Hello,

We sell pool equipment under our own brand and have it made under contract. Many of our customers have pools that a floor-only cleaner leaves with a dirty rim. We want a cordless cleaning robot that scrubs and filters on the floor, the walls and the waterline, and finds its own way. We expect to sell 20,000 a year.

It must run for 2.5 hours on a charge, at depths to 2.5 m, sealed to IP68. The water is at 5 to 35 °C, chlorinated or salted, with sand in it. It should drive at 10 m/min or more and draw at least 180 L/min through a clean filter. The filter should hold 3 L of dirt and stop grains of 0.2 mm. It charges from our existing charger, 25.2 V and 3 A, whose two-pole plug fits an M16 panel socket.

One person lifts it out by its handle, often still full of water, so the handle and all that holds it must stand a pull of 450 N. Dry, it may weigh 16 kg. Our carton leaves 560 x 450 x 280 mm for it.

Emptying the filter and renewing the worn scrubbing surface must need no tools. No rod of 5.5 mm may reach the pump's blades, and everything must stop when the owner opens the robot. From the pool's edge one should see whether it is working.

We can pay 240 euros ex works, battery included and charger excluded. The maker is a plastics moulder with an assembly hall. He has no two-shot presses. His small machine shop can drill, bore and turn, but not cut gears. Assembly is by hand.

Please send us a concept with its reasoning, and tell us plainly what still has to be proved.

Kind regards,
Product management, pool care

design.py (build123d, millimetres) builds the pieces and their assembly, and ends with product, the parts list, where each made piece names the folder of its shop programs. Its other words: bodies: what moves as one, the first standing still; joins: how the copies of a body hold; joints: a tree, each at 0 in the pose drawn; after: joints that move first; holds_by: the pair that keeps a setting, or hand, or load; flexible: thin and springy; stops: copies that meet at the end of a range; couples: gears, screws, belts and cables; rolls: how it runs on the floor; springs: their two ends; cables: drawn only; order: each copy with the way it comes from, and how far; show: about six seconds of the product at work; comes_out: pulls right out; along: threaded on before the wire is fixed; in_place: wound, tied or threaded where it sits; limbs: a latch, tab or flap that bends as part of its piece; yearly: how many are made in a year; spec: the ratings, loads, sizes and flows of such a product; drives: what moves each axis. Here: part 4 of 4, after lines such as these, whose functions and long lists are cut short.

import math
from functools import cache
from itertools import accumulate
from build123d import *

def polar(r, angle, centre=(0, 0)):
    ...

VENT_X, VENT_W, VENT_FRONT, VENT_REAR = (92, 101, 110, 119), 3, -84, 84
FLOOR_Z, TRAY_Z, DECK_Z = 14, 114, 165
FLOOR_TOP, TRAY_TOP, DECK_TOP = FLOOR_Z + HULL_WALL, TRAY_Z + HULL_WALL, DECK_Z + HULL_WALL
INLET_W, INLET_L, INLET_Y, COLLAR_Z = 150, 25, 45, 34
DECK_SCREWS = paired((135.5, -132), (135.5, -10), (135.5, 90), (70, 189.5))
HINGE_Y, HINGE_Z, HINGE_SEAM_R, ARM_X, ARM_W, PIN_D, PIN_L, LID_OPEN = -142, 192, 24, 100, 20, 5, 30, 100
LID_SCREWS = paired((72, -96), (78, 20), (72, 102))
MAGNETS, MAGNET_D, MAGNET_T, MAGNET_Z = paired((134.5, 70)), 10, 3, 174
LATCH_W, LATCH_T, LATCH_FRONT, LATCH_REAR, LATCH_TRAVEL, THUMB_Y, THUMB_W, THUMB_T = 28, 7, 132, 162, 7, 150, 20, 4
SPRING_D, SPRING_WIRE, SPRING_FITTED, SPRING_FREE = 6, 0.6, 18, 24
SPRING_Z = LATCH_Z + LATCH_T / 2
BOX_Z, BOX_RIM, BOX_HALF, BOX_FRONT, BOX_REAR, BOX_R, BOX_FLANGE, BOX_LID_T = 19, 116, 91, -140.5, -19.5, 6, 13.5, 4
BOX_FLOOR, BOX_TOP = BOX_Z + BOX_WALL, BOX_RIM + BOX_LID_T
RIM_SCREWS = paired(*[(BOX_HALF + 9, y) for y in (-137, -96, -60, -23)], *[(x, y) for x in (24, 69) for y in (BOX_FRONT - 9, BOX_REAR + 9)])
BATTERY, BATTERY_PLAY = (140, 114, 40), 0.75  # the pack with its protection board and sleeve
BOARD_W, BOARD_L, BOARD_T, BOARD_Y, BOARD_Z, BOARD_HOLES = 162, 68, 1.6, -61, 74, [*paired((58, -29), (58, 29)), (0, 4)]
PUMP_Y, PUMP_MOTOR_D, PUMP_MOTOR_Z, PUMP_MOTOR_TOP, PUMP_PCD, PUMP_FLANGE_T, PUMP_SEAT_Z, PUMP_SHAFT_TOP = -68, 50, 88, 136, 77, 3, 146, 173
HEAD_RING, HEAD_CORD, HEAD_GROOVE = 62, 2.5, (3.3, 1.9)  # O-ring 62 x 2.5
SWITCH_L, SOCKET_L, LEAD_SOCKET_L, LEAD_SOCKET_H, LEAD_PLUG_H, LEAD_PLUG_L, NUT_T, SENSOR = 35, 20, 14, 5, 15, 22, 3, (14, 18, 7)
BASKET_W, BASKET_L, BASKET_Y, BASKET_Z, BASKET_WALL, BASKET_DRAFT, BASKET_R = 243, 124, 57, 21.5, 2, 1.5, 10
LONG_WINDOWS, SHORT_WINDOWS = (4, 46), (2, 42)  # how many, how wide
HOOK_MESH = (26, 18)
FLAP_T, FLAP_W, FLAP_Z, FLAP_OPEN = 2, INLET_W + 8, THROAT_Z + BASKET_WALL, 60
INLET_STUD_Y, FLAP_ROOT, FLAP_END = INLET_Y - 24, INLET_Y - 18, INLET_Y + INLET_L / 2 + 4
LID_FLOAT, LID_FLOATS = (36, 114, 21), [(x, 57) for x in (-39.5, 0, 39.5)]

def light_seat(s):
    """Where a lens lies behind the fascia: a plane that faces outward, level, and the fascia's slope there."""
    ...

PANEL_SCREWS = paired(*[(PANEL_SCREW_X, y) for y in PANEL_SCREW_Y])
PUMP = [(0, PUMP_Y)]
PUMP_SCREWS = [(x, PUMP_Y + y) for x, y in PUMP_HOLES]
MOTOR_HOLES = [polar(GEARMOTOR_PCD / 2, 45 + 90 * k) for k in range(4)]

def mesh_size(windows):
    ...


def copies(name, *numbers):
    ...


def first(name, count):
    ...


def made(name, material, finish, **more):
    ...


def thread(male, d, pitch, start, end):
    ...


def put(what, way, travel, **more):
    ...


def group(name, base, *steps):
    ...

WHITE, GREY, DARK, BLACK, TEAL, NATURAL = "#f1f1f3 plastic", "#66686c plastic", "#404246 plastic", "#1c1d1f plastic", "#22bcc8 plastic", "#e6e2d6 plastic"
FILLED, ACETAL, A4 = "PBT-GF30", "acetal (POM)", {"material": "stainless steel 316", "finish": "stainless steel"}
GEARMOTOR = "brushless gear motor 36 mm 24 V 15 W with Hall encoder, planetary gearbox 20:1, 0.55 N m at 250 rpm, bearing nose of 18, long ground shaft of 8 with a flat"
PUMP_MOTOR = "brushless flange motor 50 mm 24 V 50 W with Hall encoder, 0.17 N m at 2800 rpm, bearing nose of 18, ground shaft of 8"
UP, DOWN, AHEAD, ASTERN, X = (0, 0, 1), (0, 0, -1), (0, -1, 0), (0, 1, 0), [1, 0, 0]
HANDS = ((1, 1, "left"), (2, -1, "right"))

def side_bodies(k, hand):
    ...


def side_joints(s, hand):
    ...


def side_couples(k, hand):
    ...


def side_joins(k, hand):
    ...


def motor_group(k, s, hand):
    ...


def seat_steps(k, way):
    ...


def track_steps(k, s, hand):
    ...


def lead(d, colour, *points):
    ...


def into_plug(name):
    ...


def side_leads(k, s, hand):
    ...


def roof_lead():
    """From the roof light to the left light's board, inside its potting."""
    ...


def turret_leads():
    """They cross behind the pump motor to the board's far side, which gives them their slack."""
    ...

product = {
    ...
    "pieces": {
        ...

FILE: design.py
        **made("Drive wheel", ACETAL, BLACK), **made("Idler", ACETAL, BLACK), **made("Wheel bushing", "HDPE", NATURAL), **made("Retaining disc", ACETAL, GREY),
        **made("Wheel flange", ACETAL, BLACK), **made("Gear bridge", FILLED, BLACK), **made("Drive dog", "sintered stainless steel", "stainless steel"),
        **made("Track", "rubber EPDM", "#55575b rubber"), **made("Left side cover", "ASA", WHITE), **made("Right side cover", "ASA", WHITE),
        **made("Ring pinion", ACETAL, NATURAL), **made("Transfer gear", ACETAL, BLACK), **made("Motor pinion", ACETAL, NATURAL), **made("Brush pinion", ACETAL, NATURAL),
        **made("Brush shaft", "stainless steel 316", "stainless steel"),
        **made("Brush mat", "rubber EPDM", "#47484b rubber"), **made("Brush core", "PVC", GREY), **made("End plug", "ASA", "#505256 plastic"),
        **made("Brush ring", "ASA", TEAL), **made("Brush spacer", "ASA", BLACK), **made("Centre support", ACETAL, TEAL),
        **made("Sealed box", FILLED, BLACK), **made("Box gasket", "rubber EPDM", "black rubber"), **made("Box lid", FILLED, BLACK), **made("Pump head", "stainless steel 316", "stainless steel"),
        **made("Left motor bracket", "galvanised steel DX51D", "zinc steel"), **made("Right motor bracket", "galvanised steel DX51D", "zinc steel"),
        **made("Battery pad", "foam", "black foam"), **made("Battery clamp", "ABS V0", BLACK), **made("Main board", "FR4", "green plastic"), **made("Impeller", FILLED, BLACK),
        **made("Filter basket", "PP", GREY), **made("Basket cover", "PP", GREY),
        **{f"{n} filter mesh": {"bought": "woven filter mesh 180 um, 35 % open, cut to {} x {}".format(*mesh_size(windows)), "material": "PP", "finish": NATURAL, "flexible": True, "grams": grams}
           for n, windows, grams in (("Long", LONG_WINDOWS, 2), ("Short", SHORT_WINDOWS, 1))},
        "Hook mesh": {"bought": "woven filter mesh 180 um, 35 % open, cut to {} x {}".format(*HOOK_MESH), "material": "PP", "finish": NATURAL, "flexible": True, "grams": 0.04},
        **made("Inlet check flap", "silicone", "grey rubber"), **made("Drain flap", "rubber EPDM", "black rubber"), **made("Skirt", "rubber EPDM", "black rubber"),
        **{n: p for f in ("Rear", "Front", "Side", "Lid", "Track", "Brush") for n, p in made(f"{f} float", "foam", "#8d9094 foam").items()},
        **{f"{n} screw": {"bought": "TAPPING 4.2x16", **A4} for n in ("Shell", "Panel", "Deck", "Lid", "Frame", "Wheel")},
        **{f"{n} screw": {"bought": "TAPPING 3.5x16", **A4} for n in ("Keeper", "Handle", "Support", "Rim", "Box", "Bracket", "Clamp", "Pump", "Bridge")},
        **{f"{n} screw": {"bought": "TAPPING 2.9x9.5", **A4} for n in ("Sonar", "Gear", "Board", "Guard", "Flange")},
        "Impeller screw": {"bought": "ISO7045 M4x10, thread lock", **A4},
        "Motor screw": {"bought": "ISO7045 M3x6, thread lock", **A4},
        # The pins' knurl, which bites in the outer lug, isn't drawn
        **{f"{n} pin": {"bought": f"hinge pin {PIN_D} x {PIN_L}, knurled at one end", **A4, "grams": 4.6} for n in ("Hinge", "Stop")},
        "Magnet": {"bought": f"MAGNET {MAGNET_D}x{MAGNET_T}, epoxy coated", "finish": "black paint"},
        "Head seal": {"bought": f"ORING {HEAD_RING}x{HEAD_CORD}", "material": "rubber EPDM", "finish": "black rubber"},
        "Lip seal": {"bought": "radial shaft seal 8x22x7 FKM with stainless 316 spring, packed with waterproof grease", "material": "rubber FKM", "finish": "#5a3a2c rubber", "grams": 4},

        "Gearmotor": {"bought": GEARMOTOR, "material": "steel", "finish": "zinc steel", "grams": 400, "threads": [thread(False, 3, 0.5, (*at, 0), (*at, -6)) for at in MOTOR_HOLES]},
        "Gearmotor shaft": {"bought": GEARMOTOR, **A4, "grams": 21},
        "Pump motor": {"bought": PUMP_MOTOR, "material": "steel", "finish": "blackened steel", "grams": 540},
        "Pump rotor": {"bought": PUMP_MOTOR, **A4, "grams": 25, "threads": [thread(False, 4, 0.7, (0, 0, PUMP_SHAFT_TOP), (0, 0, PUMP_SHAFT_TOP - 10))]},
        "Battery": {"bought": "lithium-ion battery 6S4P 18650, 22.2 V 10.4 Ah, with protection board, balancer and thermistor", "material": "PVC", "finish": "#2457b8 plastic", "grams": 1300},
        "Air valve": {"bought": "pressure relief and test valve M12x1.5 with seal, opens at 0.3 bar", **A4, "grams": 12, "threads": [thread(True, 12, 1.5, (0, 0, 0), (0, 0, -10))]},
        "Lead socket": {"bought": "rear-mount socket M8, 5 poles, 3 A, IP68, with seal, lead and plug", **A4, "grams": 9, "threads": [thread(True, 10, 0.75, (0, 0, -BOX_LID_T), (0, 0, LEAD_SOCKET_H)), thread(False, 8, 1, (0, 0, LEAD_SOCKET_H), (0, 0, -1))]},
        "Lead plug": {"bought": "angled plug M8, 5 poles, 3 A, IP68, moulded onto its lead", "material": "TPU", "finish": BLACK, "grams": 6, "threads": [thread(True, 8, 1, (0, 0, 0), (0, 0, -5))]},
        "Lid sensor": {"bought": "Hall switch 3.3 V, 3 mT, open drain, in a case with lead and plug", "material": "ABS", "finish": BLACK, "grams": 3},
        "Sonar": {"bought": "underwater ultrasonic distance sensor 5 V, potted with its lead, IP68", "material": "ABS", "finish": BLACK, "grams": 14},
        "Charge socket": {"bought": "charge socket M16, 2 poles, 5 A, IP68, with seal, lead and plug", "material": "PA6", "finish": BLACK, "grams": 12, "threads": [thread(True, 16, 1, (0, 0, 0), (0, 0, -12))]},
        "Power switch": {"bought": "latching push switch M16, 10 A, IP68, with seal, lead and plug", **A4, "grams": 24, "threads": [thread(True, 16, 1, (0, 0, 0), (0, 0, -12))]},
        **{f"{n} nut": {"bought": f"panel nut M{d}x{pitch}", **A4, "grams": 2, "threads": [thread(False, d, pitch, (0, 0, 0), (0, 0, NUT_T))]}
           for n, d, pitch in (("Panel", 16, 1), ("Valve", 12, 1.5), ("Socket", 10, 0.75))},
        "Potting": {"bought": "polyurethane potting resin", "material": "resin", "finish": BLACK, "grams": 3},
        "Roof light": {"bought": "turquoise LED marker light 14 mm, 5 V 20 mA, potted with its lead, IP68", "material": "PC", "finish": "#45d8e0 plastic", "grams": 3},
    },
    "bodies": {
        "hull": ["Hull-1"],
        **side_bodies(1, "left"), **side_bodies(2, "right"),
        "impeller": ["Pump rotor-1", "Impeller-1", "Impeller screw-1"],
        "lid": ["Lid-1", "Lid liner-1", "Plinth-1", "Handle-1", "Handle grip-1", "Handle inlay-1", *first("Lid screw", len(LID_SCREWS)), *first("Handle screw", 4), *copies("Magnet", 3, 4, 5),
                *first("Lid float", len(LID_FLOATS))],
        "latch": ["Latch-1"],
        "basket": ["Filter basket-1", "Basket cover-1", "Inlet check flap-1", *first("Hook mesh", 2), *first("Long filter mesh", 2), *first("Short filter mesh", 2)],
    },
    # The socket's cap is stretched on, and hexagons are push fits that their neighbours shut in: press
    # The studs of skirt, flaps and brush mats are pulled through their holes: snap
    "joins": [
        *side_joins(1, "left"), *side_joins(2, "right"),
        *[[n, "Pump head-1", "press"] for n in copies("Lip seal", 3, 6)], ["Lid sensor-1", "Box lid-1", "glue"], ["Magnet-5", "Lid liner-1", "glue"], ["Skirt-1", "Hull-1", "snap"],
        ["Roof light-1", "Fascia-1", "glue"], ["Handle grip-1", "Handle-1", "weld"], ["Handle inlay-1", "Handle-1", "glue"], ["Socket cap-1", "Charge socket-1", "press"], ["Battery pad-1", "Battery clamp-1", "glue"],
        ["Basket cover-1", "Filter basket-1", "snap"], ["Inlet check flap-1", "Filter basket-1", "snap"], ["Drain flap-1", "Hull-1", "snap"],
        ["Inlet seal-1", "Hull-1", "glue"], ["Rear float-1", "Hull-1", "glue"], ["Front float-1", "Hull-1", "glue"], *[[n, "Lid liner-1", "glue"] for n in first("Lid float", len(LID_FLOATS))],
    ],
    "joints": [
        *side_joints(1, "left"), *side_joints(-1, "right"),
        {"name": "impeller", "type": "hinge", "on": "hull", "moves": "impeller", "at": [0, PUMP_Y, PUMP_SEAT_Z], "axis": list(UP)},
        {"name": "latch", "type": "slide", "on": "hull", "moves": "latch", "at": [0, THUMB_Y, SPRING_Z], "axis": list(ASTERN), "range": [0, LATCH_TRAVEL]},
        # Latch and magnets keep the lid shut, and its own weight keeps it open, past centre: hand
        {"name": "lid", "type": "hinge", "on": "hull", "moves": "lid", "at": [0, HINGE_Y, HINGE_Z], "axis": X, "range": [0, LID_OPEN], "after": {"latch": LATCH_TRAVEL}, "holds_by": "hand"},
        {"name": "basket", "type": "slide", "on": "hull", "moves": "basket", "at": [0, BASKET_Y, DECK_TOP], "axis": list(UP), "range": [0, 200], "comes_out": True, "holds_by": "hand",
         "after": {"latch": LATCH_TRAVEL, "lid": LID_OPEN}},
    ],
    "stops": [{"joint": "latch", "at": at, "between": ["Latch-1", "Latch keeper-1"]} for at in (0, LATCH_TRAVEL)] + [
        {"joint": "lid", "at": 0, "between": ["Lid liner-1", "Deck-1"]}, {"joint": "lid", "at": LID_OPEN, "between": ["Lid liner-1", "Stop pin-1"]},
        {"joint": "basket", "at": 0, "between": ["Filter basket-1", "Deck-1"]}],
    "limbs": [{"name": "inlet flap", "of": "Inlet check flap-1", "box": [[-FLAP_W, FLAP_ROOT, FLAP_Z - 0.5], [FLAP_W, FLAP_END + 1, FLAP_Z + FLAP_T + 0.5]],
               "at": [0, FLAP_ROOT, FLAP_Z + FLAP_T / 2], "axis": X, "range": [0, FLAP_OPEN]}],
    "couples": [*side_couples(1, "left"), *side_couples(2, "right")],
    "springs": [{"copy": "Latch spring-1", "from": ["latch", [0, LATCH_REAR, SPRING_Z]], "to": ["hull", [0, LATCH_REAR + SPRING_FITTED, SPRING_Z]]}],
    "drives": [*[{"joint": f"{hand} wheel", "by": [f"Gearmotor-{k}", f"Gearmotor shaft-{k}"], "rated": 3, "peak": 6, "speed": 208} for k, _, hand in HANDS],
               {"joint": "impeller", "by": ["Pump motor-1", "Pump rotor-1"], "rated": 0.17, "peak": 0.3, "speed": 16800}],
    "rolls": {"along": list(AHEAD), "wheels": [[f"{hand} wheel", f"Drive wheel-{k}"] for k, _, hand in HANDS]},
    # Rails: battery 22.2 V (25.2 V full), 4.3 A, 8.5 A at peak, through fuse F1 (10 A), the power switch and a shunt to the three bridges;
    #   5 V, 1 A from the step-down converter for lights, sonars and Hall sensors; 3.3 V, 0.5 A for controller, gyroscope and lid sensor.
    # Charge socket: 25.2 V, 3 A from the charger, through fuse F2 and a diode to the battery; two cores to J2.
    # Power switch: two cores to J3; it cuts the drives.
    # Lid sensor: three cores to J12; with the lid open, or the lead broken, it shuts all three bridges off, past the controller.
    # Left and right gearmotor, 0.9 A, limited to 1.8 A by bridges U4 and U5; three phases and the Hall encoder in eight cores to J4 and J5.
    # Pump motor, 2.5 A, limited to 4.9 A by bridge U6; eight cores to J6.
    # The controller reads the shunt and a thermistor, and stops the motors at a jam, out of water and when the box is hot.
    # Light boards, 40 mA each: transistor array U7; five cores through an M8 plug and socket to J7 and J8.
    # Roof light, 20 mA: two cores to the left light board.
    # Sonars, 20 mA each: the controller; four cores through an M8 plug and socket to J9 and J10.
    "cables": [
        *side_leads(1, 1, "left"), *side_leads(2, -1, "right"), *turret_leads(), roof_lead(),
        lead(5, "black", ((*polar(PUMP_MOTOR_D / 2, -10, PUMP[0]), 96), (*polar(1, -10), 0)), ((45.5, -56, 94), ASTERN), ((29.5, -38, 100), (-1, 0.05, 0)), *into_plug("pump")),
        lead(5, "red", ((-4, -122, BOX_FLOOR + BATTERY[2]), UP), ((-4, -122, 82), UP), ((-15, -105, 101), (-0.7, 0.7, 0)), ((-44, -62, 101), ASTERN), *into_plug("battery")),
    ],
    "order": [
        {"put": ["Hull-1"]},
        put(["Skirt-1", "Drain flap-1"], DOWN, 12), put("Centre support-1", DOWN, 110), put(first("Support screw", 2), UP, 60), put("Inlet seal-1", UP, 140),
        *[step for _, s, hand in HANDS for step in (group(f"{hand} panel", f"{hand.title()} panel-1", put(f"{hand.title()} inlay-1", (s, 0, 0), 5)), put(f"@{hand} panel", (s, 0, 0), 30))],
        put(first("Panel screw", len(PANEL_SCREWS)), UP, 70),
        motor_group(*HANDS[0]), motor_group(*HANDS[1]),
        group("padded clamp", "Battery clamp-1", put("Battery pad-1", DOWN, 5)),
        group("pump", "Pump head-1", *seat_steps(3, UP), put(["Pump motor-1", "Pump rotor-1"], DOWN, 70), put("Head seal-1", UP, 60)),
        group("box lid", "Box lid-1", put([*first("Lead socket", 4), "Lid sensor-1"], DOWN, 60), put(first("Socket nut", 4), UP, 10), put(["Power switch-1", "Charge socket-1", "Air valve-1"], UP, 40),
              put([*first("Panel nut", 2), "Valve nut-1"], DOWN, 55), put("Socket cap-1", UP, 10), put("@pump", DOWN, 65), put(first("Pump screw", len(PUMP_SCREWS)), DOWN, 35)),
        group("motor unit", "Sealed box-1", *seat_steps(1, (1, 0, 0)), *seat_steps(2, (-1, 0, 0)), put("Battery-1", UP, 100),
              *[{"put": [f"@{hand} gearmotor"], "path": [[-s * 37.5, 0, 0], [0, 0, 60]]} for _, s, hand in HANDS], put(first("Bracket screw", 4), UP, 75),
              *[put(f"Drive dog-{k}", (s, 0, 0), 15) for k, s, _ in HANDS],
              put("@padded clamp", UP, 60), put(first("Clamp screw", 4), UP, 75), put("Main board-1", UP, 50), put(first("Board screw", len(BOARD_HOLES)), UP, 60),
              put("Box gasket-1", UP, 10), put("@box lid", UP, 35), put(first("Rim screw", len(RIM_SCREWS)), UP, 70)),
        put("@motor unit", UP, 160), put(first("Box screw", 4), DOWN, 20), put(["Rear float-1", "Front float-1"], UP, 80),
        put(first("Sonar", 2), DOWN, 35), put(first("Sonar screw", 4), DOWN, 20),
        *track_steps(*HANDS[0]), *track_steps(*HANDS[1]),
        group("deck", "Deck-1", put([*first("Magnet", 2), "Latch-1"], UP, 15), put("Latch spring-1", UP, 15), put("Latch keeper-1", UP, 25), put(first("Keeper screw", 4), UP, 35),
              put(first("Side float", 2), DOWN, 20)),
        put("@deck", UP, 65), put(first("Deck screw", len(DECK_SCREWS)), UP, 45), put("Impeller-1", UP, 25), put("Impeller screw-1", UP, 15), put("Impeller guard-1", UP, 35), put(first("Guard screw", 2), UP, 35),
        group("basket", "Filter basket-1", put("Inlet check flap-1", UP, 140), *[put(f"Hook mesh-{k}", (0, s, 0), 12) for k, s, _ in HANDS],
              *[{"put": [f"{n} filter mesh-{k}"], "path": [[*polar(-8, turn), 0], [0, 0, 150]]} for n, k, turn in (("Long", 1, 90), ("Long", 2, 270), ("Short", 1, 0), ("Short", 2, 180))],
              put("Basket cover-1", UP, 25)),
        put("@basket", UP, 190),
        group("handle", "Handle-1", put("Handle grip-1", DOWN, 30), put("Handle inlay-1", UP, 5)),
        group("lid", "Lid liner-1", put(copies("Magnet", 3, 4, 5), DOWN, 10), put(first("Lid float", len(LID_FLOATS)), UP, 40), put("Lid-1", UP, 45), put(first("Lid screw", len(LID_SCREWS)), DOWN, 20),
              put("Plinth-1", UP, 20), put("@handle", UP, 10), put(first("Handle screw", 4), DOWN, 60)),
        put("@lid", UP, 60, aside={"Latch-1": [0, LATCH_TRAVEL, 0]}),
        *[put([f"Hinge pin-{k}", f"Stop pin-{k}"], (s, 0, 0), PIN_L + 0.5) for k, s, _ in HANDS],
        *[group(f"{hand} light", f"Light lens-{k}", put(f"Light board-{k}", -light_seat(s)[0].z_dir, 12), {"put": [f"Potting-{k}"], "in_place": "poured"}) for k, s, hand in HANDS],
        # Sonars and lights are plugged in while the fascia still stands off.
        {"put": first("Lead plug", 4), "path": [[0, 0, 6.5], [0, -60, 0]]},
        # Two screws are set in the fascia beforehand; their heads hook into the hull.
        group("fascia", "Fascia-1", *[put(f"@{hand} light", -light_seat(s)[0].z_dir, 20) for _, s, hand in HANDS], put("Roof light-1", DOWN, 20), put(copies("Shell screw", 3, 4), DOWN, 50)),
        put("@fascia", AHEAD, 140), put("Rear cap-1", ASTERN, 100), put(copies("Shell screw", 1, 2, 5, 6, 7, 8), DOWN, 170),
    ],
    "show": [{"light": True, "seconds": 0.4}, {"move": {"roll": 420, "impeller": 3600}, "seconds": 2.6, "steady": True},
             {"move": {"latch": LATCH_TRAVEL}, "seconds": 0.3}, {"move": {"lid": LID_OPEN}, "seconds": 1.2}, {"move": {"basket": 170}, "seconds": 1.5}],
    "spec": {"size": [400, 490, 260], "grams": 14350, "volts": 22.2, "watts": 85, "ip": 68, "run_hours": 2.5, "depth_m": 2.5, "celsius": [5, 35],
             "loads": [{"on": "Handle-1", "newtons": 450, "way": list(UP)}],
             "flows": [{"of": "water", "bar": 0.05, "in": [0, INLET_Y, FLOOR_Z + 4], "out": [VENT_X[1], 0, 195], "open": {"inlet flap": FLAP_OPEN}, "bore": 3}]},
}
